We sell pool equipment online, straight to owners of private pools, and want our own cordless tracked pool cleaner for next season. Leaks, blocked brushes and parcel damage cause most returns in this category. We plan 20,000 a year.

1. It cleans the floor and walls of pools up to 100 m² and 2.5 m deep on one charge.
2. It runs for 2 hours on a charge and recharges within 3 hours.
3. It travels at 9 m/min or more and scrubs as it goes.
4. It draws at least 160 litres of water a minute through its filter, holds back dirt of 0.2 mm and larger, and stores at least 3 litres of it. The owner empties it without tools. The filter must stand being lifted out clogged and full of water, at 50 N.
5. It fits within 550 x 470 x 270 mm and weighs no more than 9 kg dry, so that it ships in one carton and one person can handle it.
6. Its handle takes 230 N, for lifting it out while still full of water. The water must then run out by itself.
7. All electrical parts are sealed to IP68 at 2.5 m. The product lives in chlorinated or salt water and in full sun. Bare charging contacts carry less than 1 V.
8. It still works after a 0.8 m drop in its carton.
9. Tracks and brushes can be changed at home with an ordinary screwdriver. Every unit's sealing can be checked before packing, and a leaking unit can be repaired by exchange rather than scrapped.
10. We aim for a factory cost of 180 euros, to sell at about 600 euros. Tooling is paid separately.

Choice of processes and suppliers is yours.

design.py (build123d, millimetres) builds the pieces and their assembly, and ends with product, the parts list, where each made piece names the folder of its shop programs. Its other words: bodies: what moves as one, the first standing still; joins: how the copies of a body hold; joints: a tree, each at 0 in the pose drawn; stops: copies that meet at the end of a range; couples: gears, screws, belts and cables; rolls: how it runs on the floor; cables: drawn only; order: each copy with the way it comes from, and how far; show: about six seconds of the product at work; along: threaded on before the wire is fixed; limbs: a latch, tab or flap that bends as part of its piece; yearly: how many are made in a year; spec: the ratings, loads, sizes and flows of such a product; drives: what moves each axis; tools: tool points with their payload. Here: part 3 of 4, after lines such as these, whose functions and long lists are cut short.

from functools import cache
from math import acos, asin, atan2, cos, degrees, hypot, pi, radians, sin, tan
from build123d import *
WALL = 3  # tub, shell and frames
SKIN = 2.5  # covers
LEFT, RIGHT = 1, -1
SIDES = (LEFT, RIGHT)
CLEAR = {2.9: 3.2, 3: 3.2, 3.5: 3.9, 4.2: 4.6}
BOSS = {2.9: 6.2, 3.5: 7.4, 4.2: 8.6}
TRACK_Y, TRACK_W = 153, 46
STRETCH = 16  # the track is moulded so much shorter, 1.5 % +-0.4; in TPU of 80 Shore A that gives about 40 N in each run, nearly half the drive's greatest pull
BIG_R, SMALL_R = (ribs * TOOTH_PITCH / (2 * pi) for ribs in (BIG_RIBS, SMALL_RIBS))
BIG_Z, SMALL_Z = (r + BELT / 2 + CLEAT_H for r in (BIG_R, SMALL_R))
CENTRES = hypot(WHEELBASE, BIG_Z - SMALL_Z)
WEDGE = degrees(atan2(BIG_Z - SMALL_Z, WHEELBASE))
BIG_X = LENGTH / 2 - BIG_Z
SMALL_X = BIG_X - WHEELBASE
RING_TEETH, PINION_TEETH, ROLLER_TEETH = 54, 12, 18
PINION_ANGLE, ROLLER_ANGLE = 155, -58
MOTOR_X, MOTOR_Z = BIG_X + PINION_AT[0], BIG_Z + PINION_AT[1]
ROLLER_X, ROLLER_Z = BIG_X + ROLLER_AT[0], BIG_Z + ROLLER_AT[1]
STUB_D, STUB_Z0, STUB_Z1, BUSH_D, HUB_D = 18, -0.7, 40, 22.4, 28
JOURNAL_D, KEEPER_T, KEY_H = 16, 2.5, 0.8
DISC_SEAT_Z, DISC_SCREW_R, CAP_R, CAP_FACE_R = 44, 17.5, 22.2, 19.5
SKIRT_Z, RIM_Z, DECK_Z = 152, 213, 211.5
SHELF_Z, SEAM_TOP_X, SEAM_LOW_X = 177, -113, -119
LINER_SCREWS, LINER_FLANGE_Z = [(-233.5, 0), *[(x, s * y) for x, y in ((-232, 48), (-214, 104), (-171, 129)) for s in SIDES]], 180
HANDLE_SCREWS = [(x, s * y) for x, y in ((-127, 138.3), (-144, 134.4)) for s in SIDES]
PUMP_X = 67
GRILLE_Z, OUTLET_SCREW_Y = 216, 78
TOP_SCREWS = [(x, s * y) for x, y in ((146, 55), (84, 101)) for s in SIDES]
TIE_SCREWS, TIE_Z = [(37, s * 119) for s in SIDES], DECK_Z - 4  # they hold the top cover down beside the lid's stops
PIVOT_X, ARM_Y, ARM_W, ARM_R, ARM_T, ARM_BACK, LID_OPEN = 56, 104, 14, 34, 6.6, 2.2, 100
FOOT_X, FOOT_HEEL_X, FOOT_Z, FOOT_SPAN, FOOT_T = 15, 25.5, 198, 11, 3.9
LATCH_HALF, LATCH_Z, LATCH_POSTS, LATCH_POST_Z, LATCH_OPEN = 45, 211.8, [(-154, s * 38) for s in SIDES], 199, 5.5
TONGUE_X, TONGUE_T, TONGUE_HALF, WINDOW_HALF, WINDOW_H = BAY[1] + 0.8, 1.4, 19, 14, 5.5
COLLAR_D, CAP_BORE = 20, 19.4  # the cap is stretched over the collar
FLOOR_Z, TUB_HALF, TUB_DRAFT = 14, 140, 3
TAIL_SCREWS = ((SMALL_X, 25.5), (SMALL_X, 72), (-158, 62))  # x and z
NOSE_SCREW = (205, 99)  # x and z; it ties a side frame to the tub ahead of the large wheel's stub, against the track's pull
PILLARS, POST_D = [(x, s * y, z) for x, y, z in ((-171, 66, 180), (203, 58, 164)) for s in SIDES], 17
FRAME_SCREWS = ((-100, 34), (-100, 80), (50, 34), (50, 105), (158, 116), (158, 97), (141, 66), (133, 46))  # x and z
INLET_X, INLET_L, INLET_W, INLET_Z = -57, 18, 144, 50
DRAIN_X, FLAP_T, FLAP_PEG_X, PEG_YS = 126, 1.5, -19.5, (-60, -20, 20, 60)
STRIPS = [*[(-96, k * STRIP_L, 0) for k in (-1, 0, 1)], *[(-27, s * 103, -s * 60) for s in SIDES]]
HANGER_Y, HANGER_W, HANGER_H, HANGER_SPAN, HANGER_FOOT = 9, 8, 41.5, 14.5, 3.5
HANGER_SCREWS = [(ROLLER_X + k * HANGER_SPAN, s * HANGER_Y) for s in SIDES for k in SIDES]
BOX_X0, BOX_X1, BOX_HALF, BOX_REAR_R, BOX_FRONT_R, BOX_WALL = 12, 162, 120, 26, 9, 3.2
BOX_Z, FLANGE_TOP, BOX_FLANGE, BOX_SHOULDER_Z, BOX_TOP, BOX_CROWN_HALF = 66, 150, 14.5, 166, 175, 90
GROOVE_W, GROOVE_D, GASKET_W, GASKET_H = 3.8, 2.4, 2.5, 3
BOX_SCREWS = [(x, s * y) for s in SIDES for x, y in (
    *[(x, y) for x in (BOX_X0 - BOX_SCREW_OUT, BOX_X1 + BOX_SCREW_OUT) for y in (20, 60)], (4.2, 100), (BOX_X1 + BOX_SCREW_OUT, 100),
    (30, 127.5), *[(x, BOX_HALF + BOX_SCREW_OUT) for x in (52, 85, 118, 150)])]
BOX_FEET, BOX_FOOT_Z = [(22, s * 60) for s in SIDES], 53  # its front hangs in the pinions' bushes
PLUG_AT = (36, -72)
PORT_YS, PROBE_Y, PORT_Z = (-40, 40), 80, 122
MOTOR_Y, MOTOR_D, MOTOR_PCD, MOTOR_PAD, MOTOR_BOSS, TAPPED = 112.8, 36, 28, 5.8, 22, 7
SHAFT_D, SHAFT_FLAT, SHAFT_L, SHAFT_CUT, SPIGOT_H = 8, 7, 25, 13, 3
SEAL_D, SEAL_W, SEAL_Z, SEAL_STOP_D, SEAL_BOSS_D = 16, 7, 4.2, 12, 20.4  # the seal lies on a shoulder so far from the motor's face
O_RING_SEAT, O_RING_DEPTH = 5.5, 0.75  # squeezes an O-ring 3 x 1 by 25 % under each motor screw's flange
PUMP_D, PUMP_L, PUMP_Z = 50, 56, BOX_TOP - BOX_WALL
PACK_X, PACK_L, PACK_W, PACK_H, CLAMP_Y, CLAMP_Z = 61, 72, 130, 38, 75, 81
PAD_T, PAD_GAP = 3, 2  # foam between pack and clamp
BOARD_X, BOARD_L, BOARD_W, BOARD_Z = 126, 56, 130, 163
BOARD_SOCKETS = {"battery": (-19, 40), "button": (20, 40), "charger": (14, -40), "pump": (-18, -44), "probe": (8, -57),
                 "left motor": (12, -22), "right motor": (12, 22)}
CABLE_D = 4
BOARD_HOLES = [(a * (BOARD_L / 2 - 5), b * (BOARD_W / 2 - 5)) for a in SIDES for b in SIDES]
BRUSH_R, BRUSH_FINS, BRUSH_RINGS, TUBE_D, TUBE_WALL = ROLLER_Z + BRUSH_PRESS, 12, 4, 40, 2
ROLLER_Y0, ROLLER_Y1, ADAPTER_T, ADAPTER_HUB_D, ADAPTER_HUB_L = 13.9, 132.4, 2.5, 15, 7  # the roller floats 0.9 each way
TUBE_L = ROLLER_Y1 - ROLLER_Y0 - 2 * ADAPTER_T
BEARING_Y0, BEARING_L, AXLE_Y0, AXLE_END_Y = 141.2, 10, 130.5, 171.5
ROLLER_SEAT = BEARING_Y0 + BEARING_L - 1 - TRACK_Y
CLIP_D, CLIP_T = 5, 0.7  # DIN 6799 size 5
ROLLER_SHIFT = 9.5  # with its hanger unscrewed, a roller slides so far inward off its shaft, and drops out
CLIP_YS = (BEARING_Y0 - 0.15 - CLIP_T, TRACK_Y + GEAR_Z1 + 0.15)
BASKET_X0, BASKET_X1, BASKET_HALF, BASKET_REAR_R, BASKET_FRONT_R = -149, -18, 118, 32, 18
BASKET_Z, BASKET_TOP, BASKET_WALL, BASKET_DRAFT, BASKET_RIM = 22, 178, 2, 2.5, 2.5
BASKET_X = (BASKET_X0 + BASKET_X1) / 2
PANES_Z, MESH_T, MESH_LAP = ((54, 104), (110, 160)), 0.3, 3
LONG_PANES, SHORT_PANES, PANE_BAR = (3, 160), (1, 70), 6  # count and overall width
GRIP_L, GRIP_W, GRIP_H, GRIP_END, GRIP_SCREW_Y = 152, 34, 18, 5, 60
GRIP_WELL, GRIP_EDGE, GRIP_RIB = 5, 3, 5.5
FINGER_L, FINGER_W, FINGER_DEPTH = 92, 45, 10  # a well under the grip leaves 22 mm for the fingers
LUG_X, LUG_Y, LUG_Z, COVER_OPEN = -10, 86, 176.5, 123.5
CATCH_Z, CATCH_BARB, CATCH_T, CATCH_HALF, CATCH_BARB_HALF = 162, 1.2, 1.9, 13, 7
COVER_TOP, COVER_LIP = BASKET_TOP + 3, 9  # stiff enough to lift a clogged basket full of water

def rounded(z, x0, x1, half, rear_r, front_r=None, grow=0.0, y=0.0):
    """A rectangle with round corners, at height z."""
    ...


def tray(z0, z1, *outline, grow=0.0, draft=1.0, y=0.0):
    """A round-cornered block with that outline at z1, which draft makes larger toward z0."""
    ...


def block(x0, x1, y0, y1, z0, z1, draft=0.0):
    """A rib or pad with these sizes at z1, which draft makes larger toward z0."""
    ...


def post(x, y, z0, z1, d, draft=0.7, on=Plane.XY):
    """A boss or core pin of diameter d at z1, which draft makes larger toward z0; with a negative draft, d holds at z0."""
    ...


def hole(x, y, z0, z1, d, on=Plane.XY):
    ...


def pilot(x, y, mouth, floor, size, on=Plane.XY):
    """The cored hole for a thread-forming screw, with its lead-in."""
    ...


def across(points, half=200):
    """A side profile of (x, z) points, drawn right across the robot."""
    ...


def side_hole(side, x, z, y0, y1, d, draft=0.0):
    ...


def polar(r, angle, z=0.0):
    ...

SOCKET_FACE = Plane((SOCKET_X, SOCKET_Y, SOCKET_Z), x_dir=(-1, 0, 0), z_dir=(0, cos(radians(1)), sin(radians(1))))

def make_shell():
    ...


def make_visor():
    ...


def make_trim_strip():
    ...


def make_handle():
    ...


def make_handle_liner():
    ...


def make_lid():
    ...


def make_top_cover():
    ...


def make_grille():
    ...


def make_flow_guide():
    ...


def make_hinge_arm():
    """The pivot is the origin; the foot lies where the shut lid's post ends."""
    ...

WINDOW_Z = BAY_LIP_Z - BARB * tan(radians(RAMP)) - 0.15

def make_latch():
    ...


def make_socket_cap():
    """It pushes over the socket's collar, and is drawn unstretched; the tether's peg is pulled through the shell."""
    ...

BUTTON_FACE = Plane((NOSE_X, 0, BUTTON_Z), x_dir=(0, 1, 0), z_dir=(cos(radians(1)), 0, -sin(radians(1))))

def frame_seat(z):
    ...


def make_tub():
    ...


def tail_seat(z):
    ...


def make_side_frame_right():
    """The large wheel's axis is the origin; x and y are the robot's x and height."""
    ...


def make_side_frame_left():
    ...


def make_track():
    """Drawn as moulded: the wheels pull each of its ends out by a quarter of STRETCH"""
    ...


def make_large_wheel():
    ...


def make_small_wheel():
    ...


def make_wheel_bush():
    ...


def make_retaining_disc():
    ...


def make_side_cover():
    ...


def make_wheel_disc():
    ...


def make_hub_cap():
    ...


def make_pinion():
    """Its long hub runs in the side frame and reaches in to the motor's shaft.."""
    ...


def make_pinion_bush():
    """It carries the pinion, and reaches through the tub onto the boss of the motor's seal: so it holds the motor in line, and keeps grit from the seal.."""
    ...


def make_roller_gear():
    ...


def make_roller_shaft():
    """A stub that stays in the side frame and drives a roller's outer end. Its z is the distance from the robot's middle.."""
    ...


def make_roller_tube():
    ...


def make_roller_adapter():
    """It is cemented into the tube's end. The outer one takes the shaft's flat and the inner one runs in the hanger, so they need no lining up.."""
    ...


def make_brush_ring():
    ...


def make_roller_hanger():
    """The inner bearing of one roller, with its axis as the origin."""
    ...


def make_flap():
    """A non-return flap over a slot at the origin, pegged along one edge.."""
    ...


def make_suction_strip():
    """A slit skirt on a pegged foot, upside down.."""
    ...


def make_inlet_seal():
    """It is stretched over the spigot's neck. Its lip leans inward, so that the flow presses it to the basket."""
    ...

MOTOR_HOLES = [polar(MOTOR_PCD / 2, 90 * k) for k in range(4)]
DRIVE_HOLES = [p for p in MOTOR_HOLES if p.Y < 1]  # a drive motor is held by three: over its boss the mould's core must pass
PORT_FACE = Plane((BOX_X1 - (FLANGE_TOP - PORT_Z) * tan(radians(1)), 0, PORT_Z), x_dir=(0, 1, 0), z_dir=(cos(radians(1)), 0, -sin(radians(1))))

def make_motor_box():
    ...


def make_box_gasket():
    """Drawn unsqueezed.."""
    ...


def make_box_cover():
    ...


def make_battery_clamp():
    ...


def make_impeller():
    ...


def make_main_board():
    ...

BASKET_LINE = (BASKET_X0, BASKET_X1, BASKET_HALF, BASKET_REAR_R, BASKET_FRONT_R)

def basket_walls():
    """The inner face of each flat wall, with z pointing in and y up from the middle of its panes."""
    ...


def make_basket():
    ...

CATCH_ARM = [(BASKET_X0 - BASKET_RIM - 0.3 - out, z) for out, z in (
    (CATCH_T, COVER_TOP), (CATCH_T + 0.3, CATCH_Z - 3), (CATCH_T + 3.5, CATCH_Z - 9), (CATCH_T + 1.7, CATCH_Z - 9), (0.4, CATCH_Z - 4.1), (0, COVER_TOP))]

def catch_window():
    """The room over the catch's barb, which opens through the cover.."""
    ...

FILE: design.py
def finger_well(wall=0.0):
    """The room for the fingers under the grip, or the outside of its wall.."""
    line = (BASKET_X - FINGER_W / 2, BASKET_X + FINGER_W / 2, FINGER_L / 2, 14)
    return tray(COVER_TOP - (1 if wall else -1), COVER_TOP - FINGER_DEPTH - wall, *line, grow=wall * 0.6 - FINGER_DEPTH * tan(radians(30)), draft=30)


def make_basket_cover():
    top, rear, grip = COVER_TOP, BASKET_X0 - BASKET_RIM, (GRIP_L + 16, GRIP_W + 18)
    catch = CATCH_Z - 0.1
    with BuildPart() as cover:
        add(tray(BASKET_TOP, top + 1.2, *BASKET_LINE, grow=BASKET_RIM - 0.1, draft=2))
        add(tray(top + 2, top, *BASKET_LINE, grow=-2, draft=30), mode=Mode.SUBTRACT)
        add(tray(top - 1, BASKET_TOP - COVER_LIP, *BASKET_LINE, grow=-BASKET_WALL - 0.9, draft=2)
            - tray(BASKET_TOP - COVER_LIP - 1, BASKET_TOP, *BASKET_LINE, grow=-BASKET_WALL - 2.5, draft=0.6))
        with BuildSketch(Plane.XY.offset(BASKET_TOP)) as windows:
            add(Face(rounded(0, *BASKET_LINE, grow=-7)))
            with Locations((BASKET_X, 0)):
                Rectangle(8, 300, mode=Mode.SUBTRACT)
                SlotOverall(*grip, rotation=90, mode=Mode.SUBTRACT)
                with GridLocations(0, 55, 1, 3):
                    Rectangle(200, 10, mode=Mode.SUBTRACT)
            with Locations((BASKET_X0, 0)):
                Rectangle(28, 110, mode=Mode.SUBTRACT)
            fillet(windows.vertices().filter_by(lambda v: sum(e.distance_to(v) < 1e-6 for e in windows.edges()) == 2 and is_corner(windows, v)), 5)
        extrude(amount=top - BASKET_TOP, mode=Mode.SUBTRACT)
        add(finger_well(BASKET_WALL))
        add(finger_well(), mode=Mode.SUBTRACT)
        with Locations(*[(x, s * y, 0) for x, y in ((BASKET_X, BASKET_HALF - 4.5), (BASKET_X0 + 4.5, 56)) for s in SIDES]):  # pairs of pips by the rim
            add([post(0, k * 1.8, top - 1, top + 1, 1.8, 8) for k in SIDES])
        for s in SIDES:  # knuckles of the hinge
            add([block(BASKET_X1 + 1, LUG_X, s * LUG_Y - 5.2, s * LUG_Y + 5.2, BASKET_TOP, top + 0.2), side_hole(s, LUG_X, LUG_Z, LUG_Y - 5.2, LUG_Y + 5.2, 7.4),
                 block(LUG_X - 3.7, LUG_X + 3.7, s * LUG_Y - 5.2, s * LUG_Y + 5.2, LUG_Z, BASKET_TOP + 0.2)])
            add(side_hole(s, LUG_X, LUG_Z, LUG_Y - 6, LUG_Y + 6, 3.2), mode=Mode.SUBTRACT)
            add(post(BASKET_X, s * GRIP_SCREW_Y, BASKET_TOP + 1, BASKET_TOP - GRIP_WELL, 11.6, 2))  # wells for the grip's bosses
            add([post(BASKET_X, s * GRIP_SCREW_Y, top, BASKET_TOP - GRIP_WELL + 2, BOSS[3.5] + 0.3, 2), hole(BASKET_X, s * GRIP_SCREW_Y, BASKET_TOP - GRIP_WELL, top, CLEAR[3.5])], mode=Mode.SUBTRACT)
        # sprung catch at the rear, with a finger tab; it is wider than the window over its barb
        (back, _), (face, _) = CATCH_ARM[0], CATCH_ARM[-1]
        add(across(CATCH_ARM, CATCH_HALF))
        add(across([(face - 1, catch - 4), (face - 0.4, catch - 4), (rear + CATCH_BARB, catch - 0.6), (rear + CATCH_BARB, top), (face - 1, top)], CATCH_BARB_HALF - 0.5))
        add(block(back, rear + 2, -CATCH_HALF - 5, CATCH_HALF + 5, BASKET_TOP, top))
        add(catch_window(), mode=Mode.SUBTRACT)
    return cover.part


def is_corner(sketch, vertex):
    a, b = [e.tangent_at(0 if (e @ 0 - vertex.center()).length < 1e-5 else 1) for e in sketch.edges() if e.distance_to(vertex) < 1e-6]
    return a.cross(b).length > 0.3


def grip_arch(lower=0.0, at_ends=None):
    """All that lies under the grip's top, or so far below it."""
    end, crown, half = COVER_TOP + GRIP_END - (at_ends or lower), COVER_TOP + GRIP_H - lower, GRIP_SCREW_Y - 6
    shoulder = end + 0.7 * (crown - end)
    with BuildPart() as arch:
        with BuildSketch(Plane.YZ.offset(BASKET_X)):
            with BuildLine():
                Spline((-half, end), (-half / 2, shoulder), (0, crown), (half / 2, shoulder), (half, end), tangents=((1, 0), (1, 0)))
                Polyline((half, end), (GRIP_L, end), (GRIP_L, 150), (-GRIP_L, 150), (-GRIP_L, end), (-half, end))
            make_face()
        extrude(amount=GRIP_W, both=True)
    return arch.part


def grip_plan(z0, z1, by=0.0):
    return tray(z0, z1, BASKET_X - GRIP_W / 2, BASKET_X + GRIP_W / 2, GRIP_L / 2, GRIP_W / 2 - 0.5, grow=-by)


def make_basket_grip():
    seat = COVER_TOP
    with BuildPart() as grip:
        add((grip_arch() - grip_arch(GRIP_EDGE, GRIP_END)) & grip_plan(seat - 1, seat + GRIP_H + 2))
        add(grip_arch(SKIN) & grip_plan(seat - 1, seat + GRIP_H + 2, 2.2), mode=Mode.SUBTRACT)
        for s in SIDES:  # ribs, and bosses that reach down through the cover
            add((grip_arch(1) - grip_arch(GRIP_RIB, GRIP_END - 1)) & block(BASKET_X + s * 6, BASKET_X + s * 7.6, -GRIP_SCREW_Y - 6, GRIP_SCREW_Y + 6, seat + GRIP_H + 2, seat - 2, 0.6))
            add(post(BASKET_X, s * GRIP_SCREW_Y, seat + 3.5, BASKET_TOP - GRIP_WELL + 2, BOSS[3.5]))
            add(pilot(BASKET_X, s * GRIP_SCREW_Y, BASKET_TOP - GRIP_WELL + 2, seat + 3.2, 3.5), mode=Mode.SUBTRACT)
    return grip.part


def mesh_panel(wide):
    with BuildPart() as mesh:
        with BuildSketch():
            RectangleRounded(wide + 2 * MESH_LAP, PANES_Z[-1][1] - PANES_Z[0][0] + 2 * MESH_LAP, 3)
        extrude(amount=MESH_T)
    return mesh.part


def make_long_mesh():
    return mesh_panel(LONG_PANES[1])


def make_short_mesh():
    return mesh_panel(SHORT_PANES[1])


TOP_MESH_IN, TOP_MESH_HOLE = 4.8, 14


def make_top_mesh():
    with BuildPart() as mesh:
        with BuildSketch():
            add(Face(rounded(0, *BASKET_LINE, grow=-TOP_MESH_IN)))
            with Locations(*[(BASKET_X, s * GRIP_SCREW_Y) for s in SIDES]):
                Circle(TOP_MESH_HOLE / 2, mode=Mode.SUBTRACT)
            with Locations((BASKET_X, 0)):
                RectangleRounded(FINGER_W + 2, FINGER_L + 2, 15, mode=Mode.SUBTRACT)
        extrude(amount=MESH_T)
    return mesh.part


# ---------------------------------------------------------------- bought parts

def make_screw(d, length, head, high, point):
    with BuildPart() as screw:
        with BuildSketch(Plane.XZ):
            with BuildLine():
                Polyline((head * 0.34, high), (0, high), (0, -length), (d / 2 - point * 0.5, -length), (d / 2, point - length), (d / 2, 0), (head / 2, 0), (head / 2, high * 0.55))
                SagittaArc((head / 2, high * 0.55), (head * 0.34, high), -0.15)
            make_face()
        revolve(axis=Axis.Z)
        with BuildSketch(Plane.XY.offset(high)):
            Rectangle(head * 0.52, d * 0.2)
            Rectangle(d * 0.2, head * 0.52)
        extrude(amount=-high * 0.6, mode=Mode.SUBTRACT)
    return screw.part


def make_tapping_screw(d, length):
    return make_screw(d, length, round(1.89 * d, 1), 0.83 * d, 0.8 * d)


def make_flanged_screw(d, length):
    with BuildPart() as screw:
        with BuildSketch(Plane.XZ):
            Polygon((0, -length), (d / 2 - 0.2, -length), (d / 2, 0.4 - length), (d / 2, 0), (3.45, 0), (3.45, 0.7), (2.6, 0.7), (1.5, 1.65), (0, 1.65), align=None)
        revolve(axis=Axis.Z)
        with BuildSketch(Plane.XY.offset(0.5)):
            RegularPolygon(1, 6, major_radius=False)
        extrude(amount=2, mode=Mode.SUBTRACT)
    return screw.part


def make_o_ring(bore, cord):
    with BuildPart() as ring:
        Torus((bore + cord) / 2, cord / 2)
    return ring.part


def make_ring(outside, bore, high):
    with BuildPart() as ring:
        with BuildSketch():
            Circle(outside / 2)
            Circle(bore / 2, mode=Mode.SUBTRACT)
        extrude(amount=high)
    return ring.part


def make_pin(d, length):
    with BuildPart() as pin:
        Cylinder(d / 2, length, align=(Align.CENTER, Align.CENTER, Align.MIN))
        chamfer(pin.edges().filter_by(GeomType.CIRCLE), d / 10)
    return pin.part


def make_e_clip():
    with BuildPart() as clip:
        with BuildSketch():
            Circle(5.5)
            Circle(CLIP_D / 2, mode=Mode.SUBTRACT)
            Rectangle(6, 4.1, align=(Align.MIN, Align.CENTER), mode=Mode.SUBTRACT)
        extrude(amount=CLIP_T)
    return clip.part


def make_flanged_bush(bore, length, flange):
    """Its flange lies on z = 0."""
    with BuildPart() as bush:
        add([hole(0, 0, 0, 1, flange), hole(0, 0, 1 - length, 0, bore + 2)])
        add(hole(0, 0, -length, 2, bore + 0.08), mode=Mode.SUBTRACT)
    return bush.part


def motor_face(d, length, boss):
    """A motor's front, with its spigot and four tapped holes; the face is z = 0."""
    with BuildPart() as front:
        add(hole(0, 0, -length, 0, d))
        chamfer(front.edges().filter_by(GeomType.CIRCLE), 0.4)
        add(hole(0, 0, 0, SPIGOT_H - 0.5, boss))
        add([hole(0, 0, -7, SPIGOT_H, SHAFT_D + 0.1), *[hole(p.X, p.Y, -TAPPED, 0, 3) for p in MOTOR_HOLES]], mode=Mode.SUBTRACT)
    return front.part

GEARBOX_L, CAN_L, TERMINAL_X, TERMINAL_L = 39.5, 57, 11.8, 6


def make_drive_motor():
    end = -GEARBOX_L - CAN_L
    with BuildPart() as motor:
        add([motor_face(MOTOR_D, GEARBOX_L, MOTOR_BOSS), hole(0, 0, end, -GEARBOX_L, MOTOR_D - 0.2), hole(0, 0, end - 2, end, 11.5)])
        add([block(k * TERMINAL_X - 0.25, k * TERMINAL_X + 0.25, -1.6, 1.6, end, end - TERMINAL_L) for k in SIDES])
    return motor.part


def make_pump_motor():
    with BuildPart() as motor:
        add(motor_face(PUMP_D, PUMP_L, SEAL_D - 0.1))
        add(block(PUMP_D / 2 - 2, PUMP_D / 2 + 4, -6, 6, 3 - PUMP_L, 10 - PUMP_L))  # keyed four-way socket
    return motor.part


def make_motor_shaft():
    with BuildPart() as shaft:
        add(hole(0, 0, -7, SHAFT_L, SHAFT_D))
        chamfer(shaft.edges().group_by(Axis.Z)[-1], 0.4)
        flat, start = SHAFT_FLAT - SHAFT_D / 2, SHAFT_L - SHAFT_CUT + 0.3  # the flat runs out in a ramp, short of the seal's lips
        add([across([(flat, SHAFT_L), (flat, start), (flat + 2, start - 3.5), (flat + 2, SHAFT_L)], 5), hole(0, 0, SHAFT_L - 10, SHAFT_L, 3)], mode=Mode.SUBTRACT)
    return shaft.part


def make_shaft_seal():
    """Drawn as sold: its rubber case is 0.25 over the bore, its two lips 0.4 under the shaft, with grease between them."""
    r, out, middle = (SHAFT_D - 0.4) / 2, (SEAL_D + 0.25) / 2, SEAL_W / 2
    half = [(r, 1.7), (r, 1.2), (r + 1, 0.3), (r + 1.7, 0.3), (r + 1.7, middle - 0.6), (out - 1.1, middle - 0.6), (out - 1.1, 0), (out - 0.3, 0), (out, 0.5)]
    with BuildPart() as seal:
        with BuildSketch(Plane.XZ):
            Polygon((r + 1, middle), *half, *[(x, SEAL_W - z) for x, z in half[::-1]], align=None)
        revolve(axis=Axis.Z)
    return seal.part


def make_battery():
    """Fourteen 18650 cells, with their protection board across their ends, in a sleeve."""
    with BuildPart() as pack:
        with BuildSketch(Plane.YZ):
            RectangleRounded(PACK_W, PACK_H, 9.2, align=(Align.CENTER, Align.MIN))
        extrude(amount=PACK_L / 2, both=True)
    return pack.part


def make_battery_pad():
    """Drawn unsqueezed, hanging from z = 0."""
    with BuildPart() as pad:
        Box(24, 100, PAD_T, align=(Align.CENTER, Align.CENTER, Align.MAX))
    return pad.part


def make_nut(flats, bore, high):
    with BuildPart() as nut:
        with BuildSketch():
            RegularPolygon(flats / 2, 6, major_radius=False)
            Circle(bore / 2, mode=Mode.SUBTRACT)
        extrude(amount=high)
    return nut.part


PORT_FLANGE, PORT_TAIL, PLUG_REACH, PLUG_D, PLUG_L = 3, 12, 6.5, 10, 33


def make_box_socket():
    with BuildPart() as socket:
        add([hole(0, 0, 0, PORT_FLANGE, 13), hole(0, 0, -PORT_TAIL, 0, 10)])
        add(hole(0, 0, PORT_FLANGE - PLUG_REACH - 0.5, PORT_FLANGE, 8), mode=Mode.SUBTRACT)
    return socket.part


def make_lead_plug():
    """Its threaded ring starts at z = 0, and the lead leaves along +z."""
    with BuildPart() as plug:
        add([hole(0, 0, 0, PLUG_REACH, 8), hole(0, 0, PLUG_REACH, PLUG_L - 8, PLUG_D), post(0, 0, PLUG_L - 8, PLUG_L, 6, 10)])
    return plug.part


def make_water_probe():
    with BuildPart() as probe:
        add([make_nut(13, 6, 3), hole(0, 0, -PORT_TAIL, 5, 10), *[hole(x, 0, 5, 11, 2) for x in (-3, 3)]])
    return probe.part


def make_button_body():
    with BuildPart() as body:
        add([post(0, 0, 0, 2, 17, 20), hole(0, 0, -15, 0, 16), hole(0, 0, -24, -15, 14)])
        add([hole(0, 0, -3.1, 2, 12.2), hole(0, 0, 1.7, 2, 14.4)], mode=Mode.SUBTRACT)  # the ring round the button is its light
    return body.part


def make_button():
    with BuildPart() as button:
        add(hole(0, 0, -0.5, 2.3, 12))
    return button.part


def make_socket():
    with BuildPart() as socket:
        add([hole(0, 0, 0, 9, COLLAR_D), hole(0, 0, -9, 0, 16)])
        add(hole(0, 0, 1, 9, 13) - block(5, 7, -1, 1, 1, 9), mode=Mode.SUBTRACT)
        add([hole(0, y, 1, 7, 2) for y in (-3, 3)])
    return socket.part


def make_test_plug():
    with BuildPart() as plug:
        with BuildSketch(Plane.XZ):
            Polygon((0, 2), (7, 2), (8, 1), (8, 0), (5.6, 0), (5.6, -BOX_WALL), (6.3, -BOX_WALL), (4, -BOX_WALL - 3), (0, -BOX_WALL - 3), align=None)
        revolve(axis=Axis.Z)
    return plug.part


# ---------------------------------------------------------------- places

def facing(x, y, z, way, x_dir=None):
    return Location(Plane((x, y, z), x_dir=x_dir, z_dir=way))


def outboard(side, x, z, angle=0.0, out=0.0):
    """The place of a piece of the running gear: its z points out from the track's inner edge, its x up by angle from forward."""
    return facing(x, side * (TRACK_Y + out), z, (0, side, 0), (cos(radians(angle)), 0, sin(radians(angle))))


def meshing(at, teeth):
    """The angle at which a pinion in that direction lies in the ring gear."""
    return at + (WEDGE - at) * RING_TEETH / teeth


UP, DOWN = (0, 0, 1), (0, 0, -1)
PINION_TURN, ROLLER_TURN = meshing(PINION_ANGLE, PINION_TEETH), meshing(ROLLER_ANGLE, ROLLER_TEETH)
BIG = {s: outboard(s, BIG_X, BIG_Z, WEDGE) for s in SIDES}
SMALL = {s: outboard(s, SMALL_X, SMALL_Z, WEDGE) for s in SIDES}
TRACK = {s: outboard(s, BIG_X - STRETCH / 4, BIG_Z, degrees(asin((BIG_R - SMALL_R) / (CENTRES - STRETCH / 2)))) for s in SIDES}  # unstretched, midway on its wheels
MOTOR = {s: outboard(s, MOTOR_X, MOTOR_Z, 45 + 45 * s, MOTOR_Y - TRACK_Y) for s in SIDES}  # their terminals cross, to pass each other
PINION = {s: outboard(s, MOTOR_X, MOTOR_Z, PINION_TURN) for s in SIDES}
AXLE = {s: outboard(s, ROLLER_X, ROLLER_Z, ROLLER_TURN, -TRACK_Y) for s in SIDES}
PUMP = Pos(PUMP_X, 0, PUMP_Z) * Rot(0, 0, 90)
MOTOR_SCREWS = [*[outboard(s, MOTOR_X + p.X, MOTOR_Z + p.Y, 0, MOTOR_Y + MOTOR_PAD - TRACK_Y) for s in SIDES for p in DRIVE_HOLES],
                *[PUMP * Pos(p.X, p.Y, MOTOR_PAD) for p in MOTOR_HOLES]]
PORTS = [Location(PORT_FACE) * Pos(y, 0, 1) for y in PORT_YS]  # of button and charging socket, on their squeezed sealing rings
BOARD = Pos(BOARD_X, 0, BOARD_Z) * Rot(180, 0, 0)
FLIP = Rot(180, 0, 0)

if __name__ == "__main__":
    st29x9, st29x13, st35x9, st35x13, st42x13, st42x16 = (make_tapping_screw(*size) for size in ((2.9, 9.5), (2.9, 13), (3.5, 9.5), (3.5, 13), (4.2, 13), (4.2, 16)))
    m3x10, motor_screw, o_ring, e_clip = make_screw(3, 10, 5.6, 2.4, 0.4), make_flanged_screw(3, 12), make_o_ring(3, 1), make_e_clip()
    track, large_wheel, small_wheel, bush, keeper = make_track(), make_large_wheel(), make_small_wheel(), make_wheel_bush(), make_retaining_disc()
    side_cover, disc, cap, pinion, roller_gear = make_side_cover(), make_wheel_disc(), make_hub_cap(), make_pinion(), make_roller_gear()
    shaft, tube, adapter, brush = make_roller_shaft(), make_roller_tube(), make_roller_adapter(), make_brush_ring()
    motor, motor_shaft, seal, flap, strip = make_drive_motor(), make_motor_shaft(), make_shaft_seal(), make_flap(), make_suction_strip()
    arm, lid_pin, basket_pin, long_mesh, short_mesh = make_hinge_arm(), make_pin(4, 24), make_pin(3, 18), make_long_mesh(), make_short_mesh()
    pinion_bush, roller_bush, hanger = make_pinion_bush(), make_flanged_bush(SHAFT_D, BEARING_L, 15), make_roller_hanger()
    box_socket, lead_plug, sealing_ring, nut10, nut16 = make_box_socket(), make_lead_plug(), make_ring(13, 10, 1.2), make_nut(12, 10, 2.5), make_nut(19, 16, 3)
    assembly = Compound(children=[
        Pos() * make_tub(),  # Tub-1
        outboard(LEFT, BIG_X, BIG_Z) * make_side_frame_left(),  # Left frame-1
        outboard(RIGHT, BIG_X, BIG_Z) * make_side_frame_right(),  # Right frame-1
        *[facing(x, s * frame_seat(z), z, (0, -s, 0)) * st35x13 for s in SIDES for x, z in FRAME_SCREWS],  # Frame screw
        *[outboard(s, x, z, 0, tail_seat(z)) * st35x13 for s in SIDES for x, z in TAIL_SCREWS],  # Tail screw
        *[outboard(s, *NOSE_SCREW, 0, tail_seat(NOSE_SCREW[1])) * st35x13 for s in SIDES],  # Nose screw
        *[outboard(s, MOTOR_X, MOTOR_Z) * pinion_bush for s in SIDES],  # Pinion bush
        *[outboard(s, ROLLER_X, ROLLER_Z, 0, ROLLER_SEAT) * roller_bush for s in SIDES],  # Roller bush
        *[Pos(x, y, FLOOR_Z) * Rot(0, 0, angle) * FLIP * strip for x, y, angle in STRIPS],  # Suction strip
        Pos() * make_inlet_seal(),  # Inlet seal-1
        Pos(INLET_X, 0, INLET_Z + WALL) * flap,  # Flap-1
        Pos(DRAIN_X, 0, FLOOR_Z) * FLIP * flap,  # Flap-2
        *[Pos(ROLLER_X, s * HANGER_Y, ROLLER_Z) * hanger for s in SIDES],  # Roller hanger
        *[Pos(x, y, ROLLER_Z + HANGER_H - HANGER_FOOT) * FLIP * st35x13 for x, y in HANGER_SCREWS],  # Hanger screw
        Location(BUTTON_FACE) * make_button_body(),  # Button body-1
        Location(BUTTON_FACE) * make_button(),  # Button-1
        Location(BUTTON_FACE.offset(-WALL - 3)) * nut16,  # Button nut-1

        Pos() * make_motor_box(),  # Motor box-1
        Pos(0, 0, FLANGE_TOP - GROOVE_D) * make_box_gasket(),  # Box gasket-1
        Pos() * make_box_cover(),  # Box cover-1
        *[Pos(x, y, FLANGE_TOP + BOX_WALL) * st35x13 for x, y in BOX_SCREWS],  # Box screw
        *[Pos(x, y, BOX_FOOT_Z - WALL) * FLIP * st42x13 for x, y in BOX_FEET],  # Box foot screw
        *[MOTOR[s] * motor for s in SIDES],  # Drive motor
        *[PINION[s] * Pos(0, 0, MOTOR_Y - TRACK_Y) * motor_shaft for s in SIDES],  # Drive motor shaft
        PUMP * make_pump_motor(),  # Pump motor-1
        PUMP * motor_shaft,  # Pump motor shaft-1
        *[seat * Pos(0, 0, SEAL_Z) * seal for seat in (*MOTOR.values(), PUMP)],  # Shaft seal
        *[seat * Pos(0, 0, -O_RING_DEPTH / 2) * o_ring for seat in MOTOR_SCREWS],  # Screw O-ring
        *[seat * motor_screw for seat in MOTOR_SCREWS],  # Motor screw
        PUMP * make_impeller(),  # Impeller-1
        PUMP * Pos(0, 0, SHAFT_L + 2.5) * m3x10,  # Impeller screw-1
        Pos(PACK_X, 0, BOX_Z + BOX_WALL) * make_battery(),  # Battery-1
        Pos() * make_battery_clamp(),  # Battery clamp-1
        Pos(PACK_X, 0, BOX_Z + BOX_WALL + PACK_H + PAD_GAP) * make_battery_pad(),  # Battery pad-1
        *[Pos(PACK_X, s * CLAMP_Y, CLAMP_Z + SKIN) * st35x13 for s in SIDES],  # Clamp screw
        BOARD * make_main_board(),  # Main board-1
        *[BOARD * Pos(x, y, 1.6) * st29x9 for x, y in BOARD_HOLES],  # Board screw
        PORTS[0] * box_socket,  # Box socket-1
        PORTS[0] * Pos(0, 0, -1 - BOX_WALL - 2.5) * nut10,  # Box socket nut-1
        PORTS[0] * Pos(0, 0, PORT_FLANGE - PLUG_REACH) * lead_plug,  # Lead plug-1
        PORTS[1] * box_socket,  # Charge port-1
        PORTS[1] * Pos(0, 0, -1 - BOX_WALL - 2.5) * nut10,  # Charge port nut-1
        PORTS[1] * Pos(0, 0, PORT_FLANGE - PLUG_REACH) * lead_plug,  # Charge plug-1
        *[Location(PORT_FACE) * Pos(y, 0, 0) * sealing_ring for y in (*PORT_YS, PROBE_Y)],  # Sealing ring
        Location(PORT_FACE) * Pos(PROBE_Y, 0, 1) * make_water_probe(),  # Water probe-1
        Location(PORT_FACE) * Pos(PROBE_Y, 0, -BOX_WALL - 2.5) * nut10,  # Probe nut-1
        Pos(*PLUG_AT, BOX_TOP) * make_test_plug(),  # Test plug-1

        *[TRACK[s] * track for s in SIDES],  # Track
        *[BIG[s] * large_wheel for s in SIDES],  # Large wheel
        *[SMALL[s] * small_wheel for s in SIDES],  # Small wheel
        *[outboard(s, x, z) * bush for s in SIDES for x, z in ((BIG_X, BIG_Z), (SMALL_X, SMALL_Z))],  # Wheel bush
        *[outboard(s, BIG_X, BIG_Z, 0, STUB_Z1) * keeper for s in SIDES],  # Retaining disc
        *[BIG[s] * Pos(0, 0, STUB_Z1 + KEEPER_T) * st42x16 for s in SIDES],  # Wheel screw
        *[BIG[s] * side_cover for s in SIDES],  # Side cover
        *[SMALL[s] * Pos(0, 0, STUB_Z1 - WALL) * FLIP * st35x13 for s in SIDES],  # Side cover screw
        *[BIG[s] * disc for s in SIDES],  # Wheel disc
        *[BIG[s] * Pos(polar(DISC_SCREW_R, a, DISC_SEAT_Z + 2)) * st29x9 for s in SIDES for a in (0, 120, 240)],  # Disc screw
        *[BIG[s] * cap for s in SIDES],  # Hub cap
        *[PINION[s] * pinion for s in SIDES],  # Pinion
        *[PINION[s] * Pos(0, 0, MOTOR_Y + SHAFT_L + 2.5 - TRACK_Y) * m3x10 for s in SIDES],  # Pinion screw
        *[AXLE[s] * shaft for s in SIDES],  # Roller shaft
        *[AXLE[s] * Pos(0, 0, TRACK_Y) * roller_gear for s in SIDES],  # Roller gear
        *[AXLE[s] * Pos(0, 0, y) * e_clip for s in SIDES for y in CLIP_YS],  # Shaft clip
        *[AXLE[s] * Pos(0, 0, ROLLER_Y0 + ADAPTER_T) * tube for s in SIDES],  # Roller tube
        *[AXLE[s] * Pos(0, 0, y) * Rot(turn, 0, 0) * adapter for s in SIDES for y, turn in ((ROLLER_Y0, 0), (ROLLER_Y1, 180))],  # Roller adapter
        *[outboard(s, ROLLER_X, ROLLER_Z, 180 / BRUSH_FINS, ROLLER_Y0 + ADAPTER_T + k * TUBE_L / BRUSH_RINGS - TRACK_Y) * brush for s in SIDES for k in range(BRUSH_RINGS)],  # Brush ring

        Pos() * make_shell(),  # Shell-1
        *[Pos(x, y, z - WALL) * FLIP * st42x16 for x, y, z in PILLARS],  # Shell screw
        Pos() * make_visor(),  # Visor-1
        Pos() * make_trim_strip(),  # Trim strip-1
        Pos() * make_handle(),  # Handle-1
        *[Pos(x, y, SHELF_Z - WALL) * FLIP * st35x13 for x, y in HANDLE_SCREWS],  # Handle screw
        Pos() * make_handle_liner(),  # Handle liner-1
        *[Pos(x, y, LINER_FLANGE_Z) * FLIP * st29x13 for x, y in LINER_SCREWS],  # Liner screw
        Location(SOCKET_FACE) * make_socket(),  # Charging socket-1
        Location(SOCKET_FACE.offset(-WALL - 3)) * nut16,  # Socket nut-1
        Location(SOCKET_FACE) * make_socket_cap(),  # Socket cap-1
        Pos() * make_top_cover(),  # Top cover-1
        *[Pos(x, y, z) * FLIP * st29x9 for places, z in ((TOP_SCREWS, DECK_Z - WALL), (TIE_SCREWS, TIE_Z - SKIN)) for x, y in places],  # Top cover screw
        Pos() * make_grille(),  # Grille-1
        Pos() * make_flow_guide(),  # Flow guide-1
        *[Pos(PUMP_X, s * OUTLET_SCREW_Y, GRILLE_Z - 2.4) * FLIP * st29x13 for s in SIDES],  # Outlet screw
        Pos() * make_lid(),  # Lid-1
        *[Pos(PIVOT_X, s * ARM_Y, DECK_Z) * arm for s in SIDES],  # Hinge arm
        *[facing(PIVOT_X, s * (ARM_Y - 12), DECK_Z, (0, s, 0)) * lid_pin for s in SIDES],  # Lid pin
        *[Pos(FOOT_X, s * ARM_Y + k * FOOT_SPAN, FOOT_Z - FOOT_T) * FLIP * st29x13 for s in SIDES for k in SIDES],  # Arm screw
        Pos() * make_latch(),  # Latch-1
        *[Pos(x, y, LATCH_POST_Z) * FLIP * st29x9 for x, y in LATCH_POSTS],  # Latch screw

        Pos() * make_basket(),  # Basket-1
        *[Location(wall) * long_mesh for wall, size in basket_walls()[:2]],  # Long mesh
        *[Location(wall) * short_mesh for wall, size in basket_walls()[2:]],  # Short mesh
        Pos() * make_basket_cover(),  # Basket cover-1
        Pos(0, 0, BASKET_TOP - MESH_T) * make_top_mesh(),  # Top mesh-1
        *[facing(LUG_X, s * (LUG_Y - 9), LUG_Z, (0, s, 0)) * basket_pin for s in SIDES],  # Basket pin
        Pos() * make_basket_grip(),  # Basket grip-1
        *[Pos(BASKET_X, s * GRIP_SCREW_Y, BASKET_TOP - GRIP_WELL) * FLIP * st35x9 for s in SIDES],  # Grip screw
    ])


def made(folder, material, finish):
    return {"folder": folder, "material": material, "finish": finish}


def steel(size):
    return {"bought": size, "material": "stainless steel 316", "finish": "stainless steel"}


def unit(name, material, finish, grams, *threads):
    return {"bought": name, "material": material, "finish": finish, "grams": grams, **({"threads": list(threads)} if threads else {})}


def thread(male, d, pitch, z0, z1, at=Vector()):
    return {"male": male, "d": d, "pitch": pitch, "from": [at.X, at.Y, z0], "to": [at.X, at.Y, z1]}


def copies(name, first, last=None):
    return [f"{name}-{k}" for k in range(first, (last or first) + 1)]


def put(names, way, travel):
    return {"put": [names] if isinstance(names, str) else names, "from": list(way), "travel": travel}


GREY, GLOSS, BLACK, ORANGE = "#474d55 plastic", "#15171b plastic", "#1e2024 plastic", "#f7741e plastic"
PALE, WHITE, MESH = "#c4c4c0 plastic", "#ecece8 plastic", "#a9b0b5 fabric"
BUSH_PLASTIC = "filled polymer with solid lubricant"
GEAR_MOTOR = "planetary gear motor 36 mm, 24 V, 110 rpm, 1.5 N m, 1 A, with a hard-chromed stainless shaft 8 x 25 to order"  # the stock 20 leaves no land for the seal
PUMP_MOTOR = "brushless motor 50 mm with built-in driver, 24 V (20 to 30), 2800 rpm, 0.13 N m, 2 A, two ball bearings, hard-chromed stainless shaft 8 x 25"
BUTTON = "panel push button 16 mm, momentary, flush, 3 A, lit 24 V, IP68, potted lead"
SOCKET = "keyed two-pole charging socket M16, 5 A, IP68, potted lead"
PORT = "circular connector M8 A, 4 pins, panel, front mount, 30 V, 3 A a pin, stainless, potted, IP68"
CHARGE_PORT = "circular connector M8 A, 3 pins, panel, front mount, 60 V, 3 A a pin, stainless, potted, IP68"
PROBE = "water sensor M10 with two stainless electrodes, IP68"
FACE_THREADS = [thread(False, 3, 0.5, 0, -TAPPED, p) for p in MOTOR_HOLES]
END_THREAD = thread(False, 3, 0.5, SHAFT_L, SHAFT_L - 10)
PORT_THREADS = [thread(True, 10, 0.75, 0, -PORT_TAIL), thread(False, 8, 1, PORT_FLANGE, PORT_FLANGE - 7)]
NAMES = {LEFT: "left", RIGHT: "right"}
NUMBER = {LEFT: 1, RIGHT: 2}

pieces = {
    "Tub": made("tub", "ASA", "#33373d plastic"),
    "Left frame": made("left_frame", "ASA", "#33373d plastic"),
    "Right frame": made("right_frame", "ASA", "#33373d plastic"),
    "Shell": made("shell", "ASA", GREY),
    "Visor": made("visor", "ASA", GLOSS),
    "Trim strip": made("trim_strip", "ASA", ORANGE),
    "Handle": made("handle", "ASA", GREY),
    "Handle liner": made("handle_liner", "ASA", ORANGE),
    "Lid": made("lid", "ASA", GLOSS),
    "Latch": made("latch", "ASA", ORANGE),
    "Hinge arm": made("hinge_arm", "PBT-GF30", BLACK),
    "Top cover": made("top_cover", "ASA", GLOSS),
    "Grille": made("grille", "ASA", GLOSS),
    "Flow guide": made("flow_guide", "PP-GF30", ORANGE),
    "Impeller": made("impeller", "PP-GF30", ORANGE),
    "Socket cap": made("socket_cap", "silicone", "black rubber"),
    "Track": made("track", "TPU", "#2a2e33 rubber"),
    "Large wheel": made("large_wheel", "acetal (POM)", PALE),
    "Small wheel": made("small_wheel", "acetal (POM)", WHITE),
    "Wheel bush": made("wheel_bush", "HDPE", WHITE),
    "Retaining disc": made("retaining_disc", "HDPE", WHITE),
    "Side cover": made("side_cover", "ASA", GREY),
    "Wheel disc": made("wheel_disc", "ASA", GREY),
    "Hub cap": made("hub_cap", "ASA", GLOSS),
    "Pinion": made("pinion", "acetal (POM)", WHITE),
    "Pinion bush": made("pinion_bush", "HDPE", WHITE),
    "Roller gear": made("roller_gear", "acetal (POM)", WHITE),
    "Roller shaft": made("roller_shaft", "stainless steel 316", "stainless steel"),
    "Roller tube": made("roller_tube", "PVC", "grey plastic"),
    "Roller adapter": made("roller_adapter", "PVC", "grey plastic"),
    "Brush ring": made("brush_ring", "rubber EPDM", "#3a3e44 rubber"),
    "Roller hanger": made("roller_hanger", "acetal (POM)", BLACK),
    "Flap": made("flap", "silicone", "grey rubber"),
    "Suction strip": made("suction_strip", "rubber EPDM", "black rubber"),
    "Inlet seal": made("inlet_seal", "silicone", "grey rubber"),
    "Motor box": made("motor_box", "PBT-GF30", PALE),
    "Box gasket": made("box_gasket", "silicone", "white rubber"),
    "Box cover": made("box_cover", "PBT-GF30", PALE),
    "Battery clamp": made("battery_clamp", "ABS V0", BLACK),
    "Main board": made("main_board", "FR4", "green"),
    "Basket": made("basket", "PP", BLACK),
    "Basket cover": made("basket_cover", "PP", BLACK),
    "Basket grip": made("basket_grip", "ASA", ORANGE),
    "Long mesh": made("long_mesh", "fabric", MESH),  # woven polypropylene with 180 micrometre openings, drawn as a plain sheet
    "Short mesh": made("short_mesh", "fabric", MESH),
    "Top mesh": made("top_mesh", "fabric", MESH),

    "Drive motor": unit(GEAR_MOTOR, "steel and zinc", "grey zinc steel", 397, *FACE_THREADS),
    "Drive motor shaft": unit(GEAR_MOTOR, "stainless steel 316", "stainless steel", 11, END_THREAD),
    "Pump motor": unit(PUMP_MOTOR, "steel", "black paint", 440, *FACE_THREADS),
    "Pump motor shaft": unit(PUMP_MOTOR, "stainless steel 316", "stainless steel", 11, END_THREAD),
    "Shaft seal": unit("rotary shaft seal 8 x 16 x 7, two sprung lips with grease between, 1 bar, FKM, stainless springs", "rubber FKM", "black rubber", 2),
    "Battery": unit("lithium-ion battery pack 7S2P 18650, 25.2 V 5200 mAh, with protection board and thermistor", "lithium cells", "blue plastic", 690),
    "Battery pad": unit("self-adhesive foam pad 24 x 100 x 3, closed cell", "foam", "black foam", 1),
    "Button body": unit(BUTTON, "stainless steel 316", "stainless steel", 14, thread(True, 16, 1, 0, -15)),
    "Button": unit(BUTTON, "stainless steel 316", "stainless steel", 2),
    "Button nut": unit(BUTTON, "stainless steel 316", "stainless steel", 3, thread(False, 16, 1, 0, 3)),
    "Charging socket": unit(SOCKET, "PA6-GF30", BLACK, 7, thread(True, 16, 1, 0, -9)),
    "Socket nut": unit(SOCKET, "PA6-GF30", BLACK, 1, thread(False, 16, 1, 0, 3)),
    "Box socket": unit(PORT, "stainless steel 316", "stainless steel", 6, *PORT_THREADS),
    "Box socket nut": unit(PORT, "stainless steel 316", "stainless steel", 1, thread(False, 10, 0.75, 0, 2.5)),
    "Charge port": unit(CHARGE_PORT, "stainless steel 316", "stainless steel", 6, *PORT_THREADS),
    "Charge port nut": unit(CHARGE_PORT, "stainless steel 316", "stainless steel", 1, thread(False, 10, 0.75, 0, 2.5)),
    # The plugs are moulded onto the leads of button and charging socket, and go ahead of them through the 16 mm hole and nut.
    **{name: unit(f"moulded cable plug M8 A, {pins} pins, straight, {volts} V, 3 A a pin, stainless ring, IP68", "TPE", BLACK, 5, thread(True, 8, 1, 0, PLUG_REACH))
       for name, pins, volts in (("Lead plug", 4, 30), ("Charge plug", 3, 60))},
    "Sealing ring": unit("flat sealing ring 10 x 13 x 1.2, EPDM", "rubber EPDM", "black rubber", 0.1),
    "Water probe": unit(PROBE, "PBT-GF30", BLACK, 4, thread(True, 10, 0.75, 0, -PORT_TAIL)),
    "Probe nut": unit(PROBE, "PBT-GF30", BLACK, 1, thread(False, 10, 0.75, 0, 2.5)),
    "Test plug": unit("sealing plug for a 10 mm hole, EPDM", "rubber EPDM", "black rubber", 1),
    "Roller bush": unit("flanged plain bush 8 x 10 x 10, flange 15, plastic, under-water grade", BUSH_PLASTIC, BLACK, 0.6),
    "Screw O-ring": {"bought": "ORING 3x1", "material": "rubber EPDM", "finish": "black rubber"},
    "Shaft clip": steel("DIN6799 5"),
    "Lid pin": steel("ISO2338 4x24"),
    # Its knurl stands to 3.2 and bites into the outer lug; it is drawn plain
    "Basket pin": unit("hinge pin 3 x 18, knurled at one end", "stainless steel 316", "stainless steel", 1),
    # All three have a pre-applied locking patch
    "Motor screw": unit("flanged button head screw M3 x 12, ISO 7380-2", "stainless steel 316", "stainless steel", 0.8, thread(True, 3, 0.5, 0, -12)),
    **{name: steel("ISO7045 M3x10") for name in ("Pinion screw", "Impeller screw")},
    **{name: steel("TAPPING 2.9x9.5") for name in ("Board screw", "Disc screw", "Top cover screw", "Latch screw")},
    **{name: steel("TAPPING 3.5x13") for name in ("Frame screw", "Tail screw", "Nose screw", "Hanger screw", "Box screw", "Clamp screw", "Side cover screw", "Handle screw")},
    **{name: steel("TAPPING 4.2x16") for name in ("Wheel screw", "Shell screw")},
    **{name: steel("TAPPING 2.9x13") for name in ("Outlet screw", "Arm screw", "Liner screw")},
    "Grip screw": steel("TAPPING 3.5x9.5"),
    "Box foot screw": steel("TAPPING 4.2x13"),
}

bodies = {
    "chassis": ["Tub-1"],
    "impeller": ["Impeller-1", "Pump motor shaft-1", "Impeller screw-1"],
    # The lid pins are free to turn in the arms, and lie trapped between the shell's saddles and the top cover; they are listed with the lid
    "lid": ["Lid-1", "Latch-1", *copies("Hinge arm", 1, 2), *copies("Lid pin", 1, 2), *copies("Arm screw", 1, 4), *copies("Latch screw", 1, 2)],
    "basket": ["Basket-1", "Flap-1", *copies("Long mesh", 1, 2), *copies("Short mesh", 1, 2), *copies("Basket pin", 1, 2)],
    "basket cover": ["Basket cover-1", "Top mesh-1", "Basket grip-1", *copies("Grip screw", 1, 2)],
    "button": ["Button-1"],
}
joints = [
    {"name": "pump", "type": "hinge", "on": "chassis", "moves": "impeller", "at": [PUMP_X, 0, PUMP_Z], "axis": UP},
    {"name": "lid", "type": "hinge", "on": "chassis", "moves": "lid", "at": [PIVOT_X, 0, DECK_Z], "axis": [0, 1, 0], "range": [0, LID_OPEN],
     "after": {"latch": LATCH_OPEN}, "holds_by": ["Latch-1", "Shell-1"]},
    {"name": "basket", "type": "slide", "on": "chassis", "moves": "basket", "at": [BASKET_X, 0, BASKET_Z], "axis": UP, "range": [0, 200],
     "comes_out": True, "after": {"latch": LATCH_OPEN, "lid": LID_OPEN}, "holds_by": "hand"},
    {"name": "basket cover", "type": "hinge", "on": "basket", "moves": "basket cover", "at": [LUG_X, 0, LUG_Z], "axis": [0, 1, 0], "range": [0, COVER_OPEN],
     "after": {"latch": LATCH_OPEN, "lid": LID_OPEN, "basket": 200, "catch": 5}, "holds_by": ["Basket cover-1", "Basket-1"]},
    {"name": "button", "type": "slide", "on": "chassis", "moves": "button", "at": BUTTON_FACE.origin, "axis": -BUTTON_FACE.z_dir, "range": [0, 2.5]},
]
couples, drives = [], [{"joint": "pump", "by": ["Pump motor-1", "Pump motor shaft-1"], "rated": 0.13, "peak": 0.13, "speed": 2800 * 6}]  # its driver limits the current
joins = [  # the rubber pieces' snaps are barbed pegs that are pulled through their holes
    ["Flap-1", "Basket-1", "snap"], ["Flap-2", "Tub-1", "snap"], *[[strip, "Tub-1", "snap"] for strip in copies("Suction strip", 1, len(STRIPS))],
    ["Visor-1", "Shell-1", "snap"], ["Trim strip-1", "Shell-1", "snap"], ["Socket cap-1", "Charging socket-1", "press"], ["Socket cap-1", "Shell-1", "snap"],
    ["Test plug-1", "Box cover-1", "snap"], ["Shaft seal-3", "Box cover-1", "press"], ["Top mesh-1", "Basket cover-1", "weld"],
    ["Battery pad-1", "Battery clamp-1", "glue"], ["Inlet seal-1", "Tub-1", "press"],
]
for s, side, n in ((s, NAMES[s], NUMBER[s]) for s in SIDES):
    frame, y = f"{side.title()} frame-1", s * (TRACK_Y + TRACK_W / 2)
    rings, adapters = copies("Brush ring", BRUSH_RINGS * (n - 1) + 1, BRUSH_RINGS * n), copies("Roller adapter", 2 * n - 1, 2 * n)
    bodies |= {
        f"{side} wheel": [f"Large wheel-{n}", f"Wheel disc-{n}", f"Hub cap-{n}", *copies("Disc screw", 3 * n - 2, 3 * n)],
        f"{side} idler": [f"Small wheel-{n}"],
        f"{side} pinion": [f"Pinion-{n}", f"Drive motor shaft-{n}", f"Pinion screw-{n}"],
        f"{side} roller": [f"Roller shaft-{n}", f"Roller gear-{n}", f"Roller tube-{n}", *adapters, *rings, *copies("Shaft clip", 2 * n - 1, 2 * n)],
    }
    joints += [{"name": f"{side} {name}", "type": "hinge", "on": "chassis", "moves": f"{side} {name}", "at": [x, y, z], "axis": [0, 1, 0]}
               for name, x, z in (("wheel", BIG_X, BIG_Z), ("idler", SMALL_X, SMALL_Z), ("pinion", MOTOR_X, MOTOR_Z), ("roller", ROLLER_X, ROLLER_Z))]
    couples += [
        {"follows": f"{side} pinion", "drive": f"{side} wheel", "ratio": RING_TEETH / PINION_TEETH, "between": [f"Pinion-{n}", f"Large wheel-{n}"]},
        {"follows": f"{side} roller", "drive": f"{side} wheel", "ratio": RING_TEETH / ROLLER_TEETH, "between": [f"Roller gear-{n}", f"Large wheel-{n}"]},
        {"follows": f"{side} idler", "drive": f"{side} wheel", "between": [f"Small wheel-{n}", f"Large wheel-{n}"], "belt": f"Track-{n}"},
    ]
    # 110 rpm through 54:12 is 24.4 rpm at the wheel, 10.4 m/min; the bridge's 1 A limit holds the motor to its rated 1.5 N m, 6 N m at the wheel
    drives.append({"joint": f"{side} wheel", "by": [f"Drive motor-{n}", f"Drive motor shaft-{n}"], "rated": 6, "peak": 6, "speed": 110 * 6 * PINION_TEETH / RING_TEETH})
    joins += [
        [f"Pinion bush-{n}", frame, "press"], [f"Pinion bush-{n}", "Motor box-1", "press"], [f"Roller bush-{n}", frame, "press"],
        [f"Side cover-{n}", frame, "snap"], [f"Hub cap-{n}", f"Wheel disc-{n}", "snap"],
        [f"Shaft seal-{n}", "Motor box-1", "press"], [f"Basket pin-{n}", "Basket-1", "press"],
        [f"Long mesh-{n}", "Basket-1", "weld"], [f"Short mesh-{n}", "Basket-1", "weld"],
        *[[adapter, f"Roller tube-{n}", "glue"] for adapter in adapters], *[[ring, f"Roller tube-{n}", "press"] for ring in rings],
    ]


def shaft_steps(s):
    """The inner clip goes on at the bench, and the shaft comes through its bush from the roller's well."""
    n, out, back = NUMBER[s], (0, s, 0), (0, -s, 0)
    clip_way = -(AXLE[s] * Pos(1, 0, 0)).position + AXLE[s].position
    return [
        {"group": f"{NAMES[s]} shaft", "steps": [{"put": [f"Roller shaft-{n}"]}, put(f"Shaft clip-{2 * n - 1}", clip_way, 20)]},
        put(f"@{NAMES[s]} shaft", back, 45), put(f"Roller gear-{n}", out, 50), put(f"Shaft clip-{2 * n}", clip_way, 30),
    ]


def roller_steps(s):
    """The rollers go in last, so two screws free each of them, and with it the shell's front screw."""
    n, out, back = NUMBER[s], (0, s, 0), (0, -s, 0)
    return [
        {"group": f"{NAMES[s]} roller", "steps": [
            {"put": [f"Roller tube-{n}"]}, put(f"Roller adapter-{2 * n - 1}", back, 20),
            *[put(ring, out, 140) for ring in copies("Brush ring", BRUSH_RINGS * (n - 1) + 1, BRUSH_RINGS * n)], put(f"Roller adapter-{2 * n}", out, 20),
            put(f"Roller hanger-{n}", back, 15)]},
        {"put": [f"@{NAMES[s]} roller"], "path": [[0, -s * ROLLER_SHIFT, 0], [0, 0, -100]]}, put(copies("Hanger screw", 2 * n - 1, 2 * n), DOWN, 90),
    ]


def track_steps(s):
    n, out, back = NUMBER[s], (0, s, 0), (0, -s, 0)
    return [
        put(copies("Wheel bush", 2 * n - 1, 2 * n), out, 60),
        put([f"Large wheel-{n}", f"Small wheel-{n}"], out, 60), put(f"Retaining disc-{n}", out, 20), put(f"Wheel screw-{n}", out, 30),
        {"put": [f"Track-{n}"], "in_place": "wound"},  # it is endless, and is stretched over both wheels
        put(f"Side cover-{n}", out, 30), put(f"Side cover screw-{n}", back, 120),
        put(f"Wheel disc-{n}", out, 20), put(copies("Disc screw", 3 * n - 2, 3 * n), out, 25), put(f"Hub cap-{n}", out, 20),
    ]


def motor_steps(n, motor, out):
    """The seal is pressed onto its shoulder first; the shaft then comes through it under a thimble."""
    first, last = 3 * n - 2, 3 * n + (out == UP)
    return [put(f"Shaft seal-{n}", out, 30), {"put": motor, "path": [[-v * (SHAFT_L - 2) for v in out], [0, 0, 100 if out[1] else -20]]},
            put(copies("Screw O-ring", first, last), out, 30), put(copies("Motor screw", first, last), out, 35)]

order = [
    {"put": ["Tub-1"]},
    *[step for s in SIDES for n, frame in [(NUMBER[s], f"{NAMES[s].title()} frame-1")] for step in (
        put(frame, (0, s, 0), 20), put(copies("Frame screw", len(FRAME_SCREWS) * (n - 1) + 1, len(FRAME_SCREWS) * n), (0, -s, 0), 16),
        put([*copies("Tail screw", len(TAIL_SCREWS) * (n - 1) + 1, len(TAIL_SCREWS) * n), f"Nose screw-{n}", f"Roller bush-{n}"], (0, s, 0), 20))],
    put([*copies("Suction strip", 1, len(STRIPS)), "Flap-2"], DOWN, 20), put("Inlet seal-1", UP, 20),
    put(["Button body-1", "Button-1"], BUTTON_FACE.z_dir, 35), put("Button nut-1", -BUTTON_FACE.z_dir, 25),
    {"group": "sealed unit", "steps": [
        {"put": ["Motor box-1"]},
        *[step for s in SIDES for n in [NUMBER[s]] for step in motor_steps(n, [f"Drive motor-{n}", f"Drive motor shaft-{n}"], (0, s, 0))],
        put(copies("Sealing ring", 1, 3), PORT_FACE.z_dir, 20), put(["Box socket-1", "Charge port-1", "Water probe-1"], PORT_FACE.z_dir, 30),
        put(["Box socket nut-1", "Charge port nut-1", "Probe nut-1"], -PORT_FACE.z_dir, 12),
        put("Battery-1", UP, 90), {"group": "clamp", "steps": [{"put": ["Battery clamp-1"]}, put("Battery pad-1", DOWN, 35)]},
        put("@clamp", UP, 90), put(copies("Clamp screw", 1, 2), UP, 90), put("Box gasket-1", UP, 10),
        {"group": "pump", "steps": [
            {"put": ["Box cover-1"]}, *motor_steps(3, ["Pump motor-1", "Pump motor shaft-1"], UP), put("Impeller-1", UP, 30), put("Impeller screw-1", UP, 20),
            put("Main board-1", DOWN, 30), put(copies("Board screw", 1, 4), DOWN, 30)]},
        put("@pump", UP, 60), put(copies("Box screw", 1, len(BOX_SCREWS)), UP, 50), put("Test plug-1", UP, 15)]},
    put("@sealed unit", UP, 140),
    *[put(f"{name}-{NUMBER[s]}", (0, s, 0), 80) for s in SIDES for name in ("Pinion bush", "Pinion", "Pinion screw")], put(copies("Box foot screw", 1, len(BOX_FEET)), DOWN, 60),
    put(["Lead plug-1", "Charge plug-1"], PORT_FACE.z_dir, 10),  # the second is screwed on while the upper body stands beside the tub
    *[step for s in SIDES for step in shaft_steps(s) + track_steps(s)],
    {"group": "basket", "steps": [
        {"put": ["Basket-1"]}, put("Flap-1", UP, 140),
        *[{"put": [mesh], "path": [list(wall.z_dir * 5), [0, 0, 130]]} for mesh, (wall, size) in zip(copies("Long mesh", 1, 2) + copies("Short mesh", 1, 2), basket_walls())],
        {"group": "basket cover", "steps": [
            {"put": ["Basket cover-1"]}, put("Top mesh-1", DOWN, 25), put("Basket grip-1", UP, 15), put(copies("Grip screw", 1, 2), DOWN, 25)]},
        put("@basket cover", UP, 25), *[put(f"Basket pin-{NUMBER[s]}", (0, s, 0), 45) for s in SIDES]]},
    put("@basket", UP, 170),
    {"group": "upper body", "steps": [
        {"put": ["Shell-1"]}, put("Visor-1", UP, 45), put("Trim strip-1", UP, 35),
        put("Charging socket-1", SOCKET_FACE.z_dir, 20), put("Socket nut-1", -SOCKET_FACE.z_dir, 15), put("Socket cap-1", SOCKET_FACE.z_dir, 20),
        {"group": "handle", "steps": [{"put": ["Handle-1"]}, put("Handle liner-1", DOWN, 40), put(copies("Liner screw", 1, len(LINER_SCREWS)), DOWN, 20)]},
        put("@handle", UP, 45), put(copies("Handle screw", 1, 4), DOWN, 50),
        *[step for s in SIDES for n, arm in [(NUMBER[s], f"{NAMES[s]} arm")] for step in (
            {"group": arm, "steps": [{"put": [f"Hinge arm-{n}"]}, put(f"Lid pin-{n}", (0, s, 0), 45)]}, put(f"@{arm}", UP, 50))],
        {"group": "outlet", "steps": [
            {"put": ["Top cover-1"]}, put("Grille-1", DOWN, 30), put("Flow guide-1", DOWN, 30), put(copies("Outlet screw", 1, 2), DOWN, 40)]},
        put("@outlet", UP, 50), put(copies("Top cover screw", 1, len(TOP_SCREWS + TIE_SCREWS)), DOWN, 80),
        {"group": "lid", "steps": [{"put": ["Lid-1"]}, put("Latch-1", DOWN, 30), put(copies("Latch screw", 1, 2), DOWN, 35)]},
        put("@lid", UP, 60), put(copies("Arm screw", 1, 4), DOWN, 60)]},
    put("@upper body", UP, 70), put(copies("Shell screw", 1, 4), DOWN, 185),
    *[step for s in SIDES for step in roller_steps(s)],
]


def cable(*points):
    return {"d": CABLE_D, "finish": "black rubber", "through": [["chassis", list(at), list(way)] for at, way in points]}


def plugged(name):
    """The last point of a cable, in its keyed socket under the board."""
    return (BOARD * Pos(*BOARD_SOCKETS[name], 1.6)).position, UP


def port_lead(k):
    """Where a lead enters its plug on the box."""
    return (PORTS[k] * Pos(0, 0, PORT_FLANGE - PLUG_REACH + PLUG_L)).position, BACK


def port_tail(y):
    return PORT_FACE.from_local_coords((y, 0, 1 - PORT_TAIL)), BACK


def hairpin(y):
    """A loop of slack over the battery, to the rear of the box and back."""
    return ((86, y, 116), BACK), ((52, y, 116), BACK), ((38, y, 130), UP), ((52, y, 144), AHEAD), ((86, y, 144), AHEAD)


AHEAD, BACK, TO_LEFT, TO_RIGHT = (1, 0, 0), (-1, 0, 0), (0, 1, 0), (0, -1, 0)
product = {
    "name": "Cordless tracked pool cleaner",
    "yearly": 20000,
    "pieces": pieces,
    "bodies": bodies,
    "joins": joins,
    "joints": joints,
    "couples": couples,
    "drives": drives,
    "limbs": [  # the latch isn't pressed by hand: lifting the lid bends it aside over the barb's ramp
        {"name": "latch", "of": "Latch-1", "box": [[TONGUE_X - 1, -TONGUE_HALF - 0.8, WINDOW_Z - 4], [TONGUE_X + 2.5, TONGUE_HALF + 0.8, LATCH_Z - 0.2]],
         "at": [TONGUE_X + TONGUE_T / 2, 0, LATCH_Z], "axis": [0, -1, 0], "range": [0, LATCH_OPEN]},
        {"name": "catch", "of": "Basket cover-1", "box": [[BASKET_X0 - 9, -CATCH_HALF - 0.1, CATCH_Z - 10], [BASKET_X0 - 1.2, CATCH_HALF + 0.1, BASKET_TOP - 0.2]],
         "at": [BASKET_X0 - 3.6, 0, BASKET_TOP], "axis": [0, 1, 0], "range": [0, 5]},
        *[{"name": name, "of": copy, "box": [[-INLET_L / 2 - 3, -INLET_W, 0], [INLET_L, INLET_W, FLAP_T]],
           "at": [x - INLET_L / 2 - 3, 0, z + way * FLAP_T], "axis": [0, -way, 0], "range": [0, angle]}
          for name, copy, x, z, way, angle in (("inlet flap", "Flap-1", INLET_X, INLET_Z + WALL, 1, 70), ("drain flap", "Flap-2", DRAIN_X, FLOOR_Z, -1, 25))],
    ],
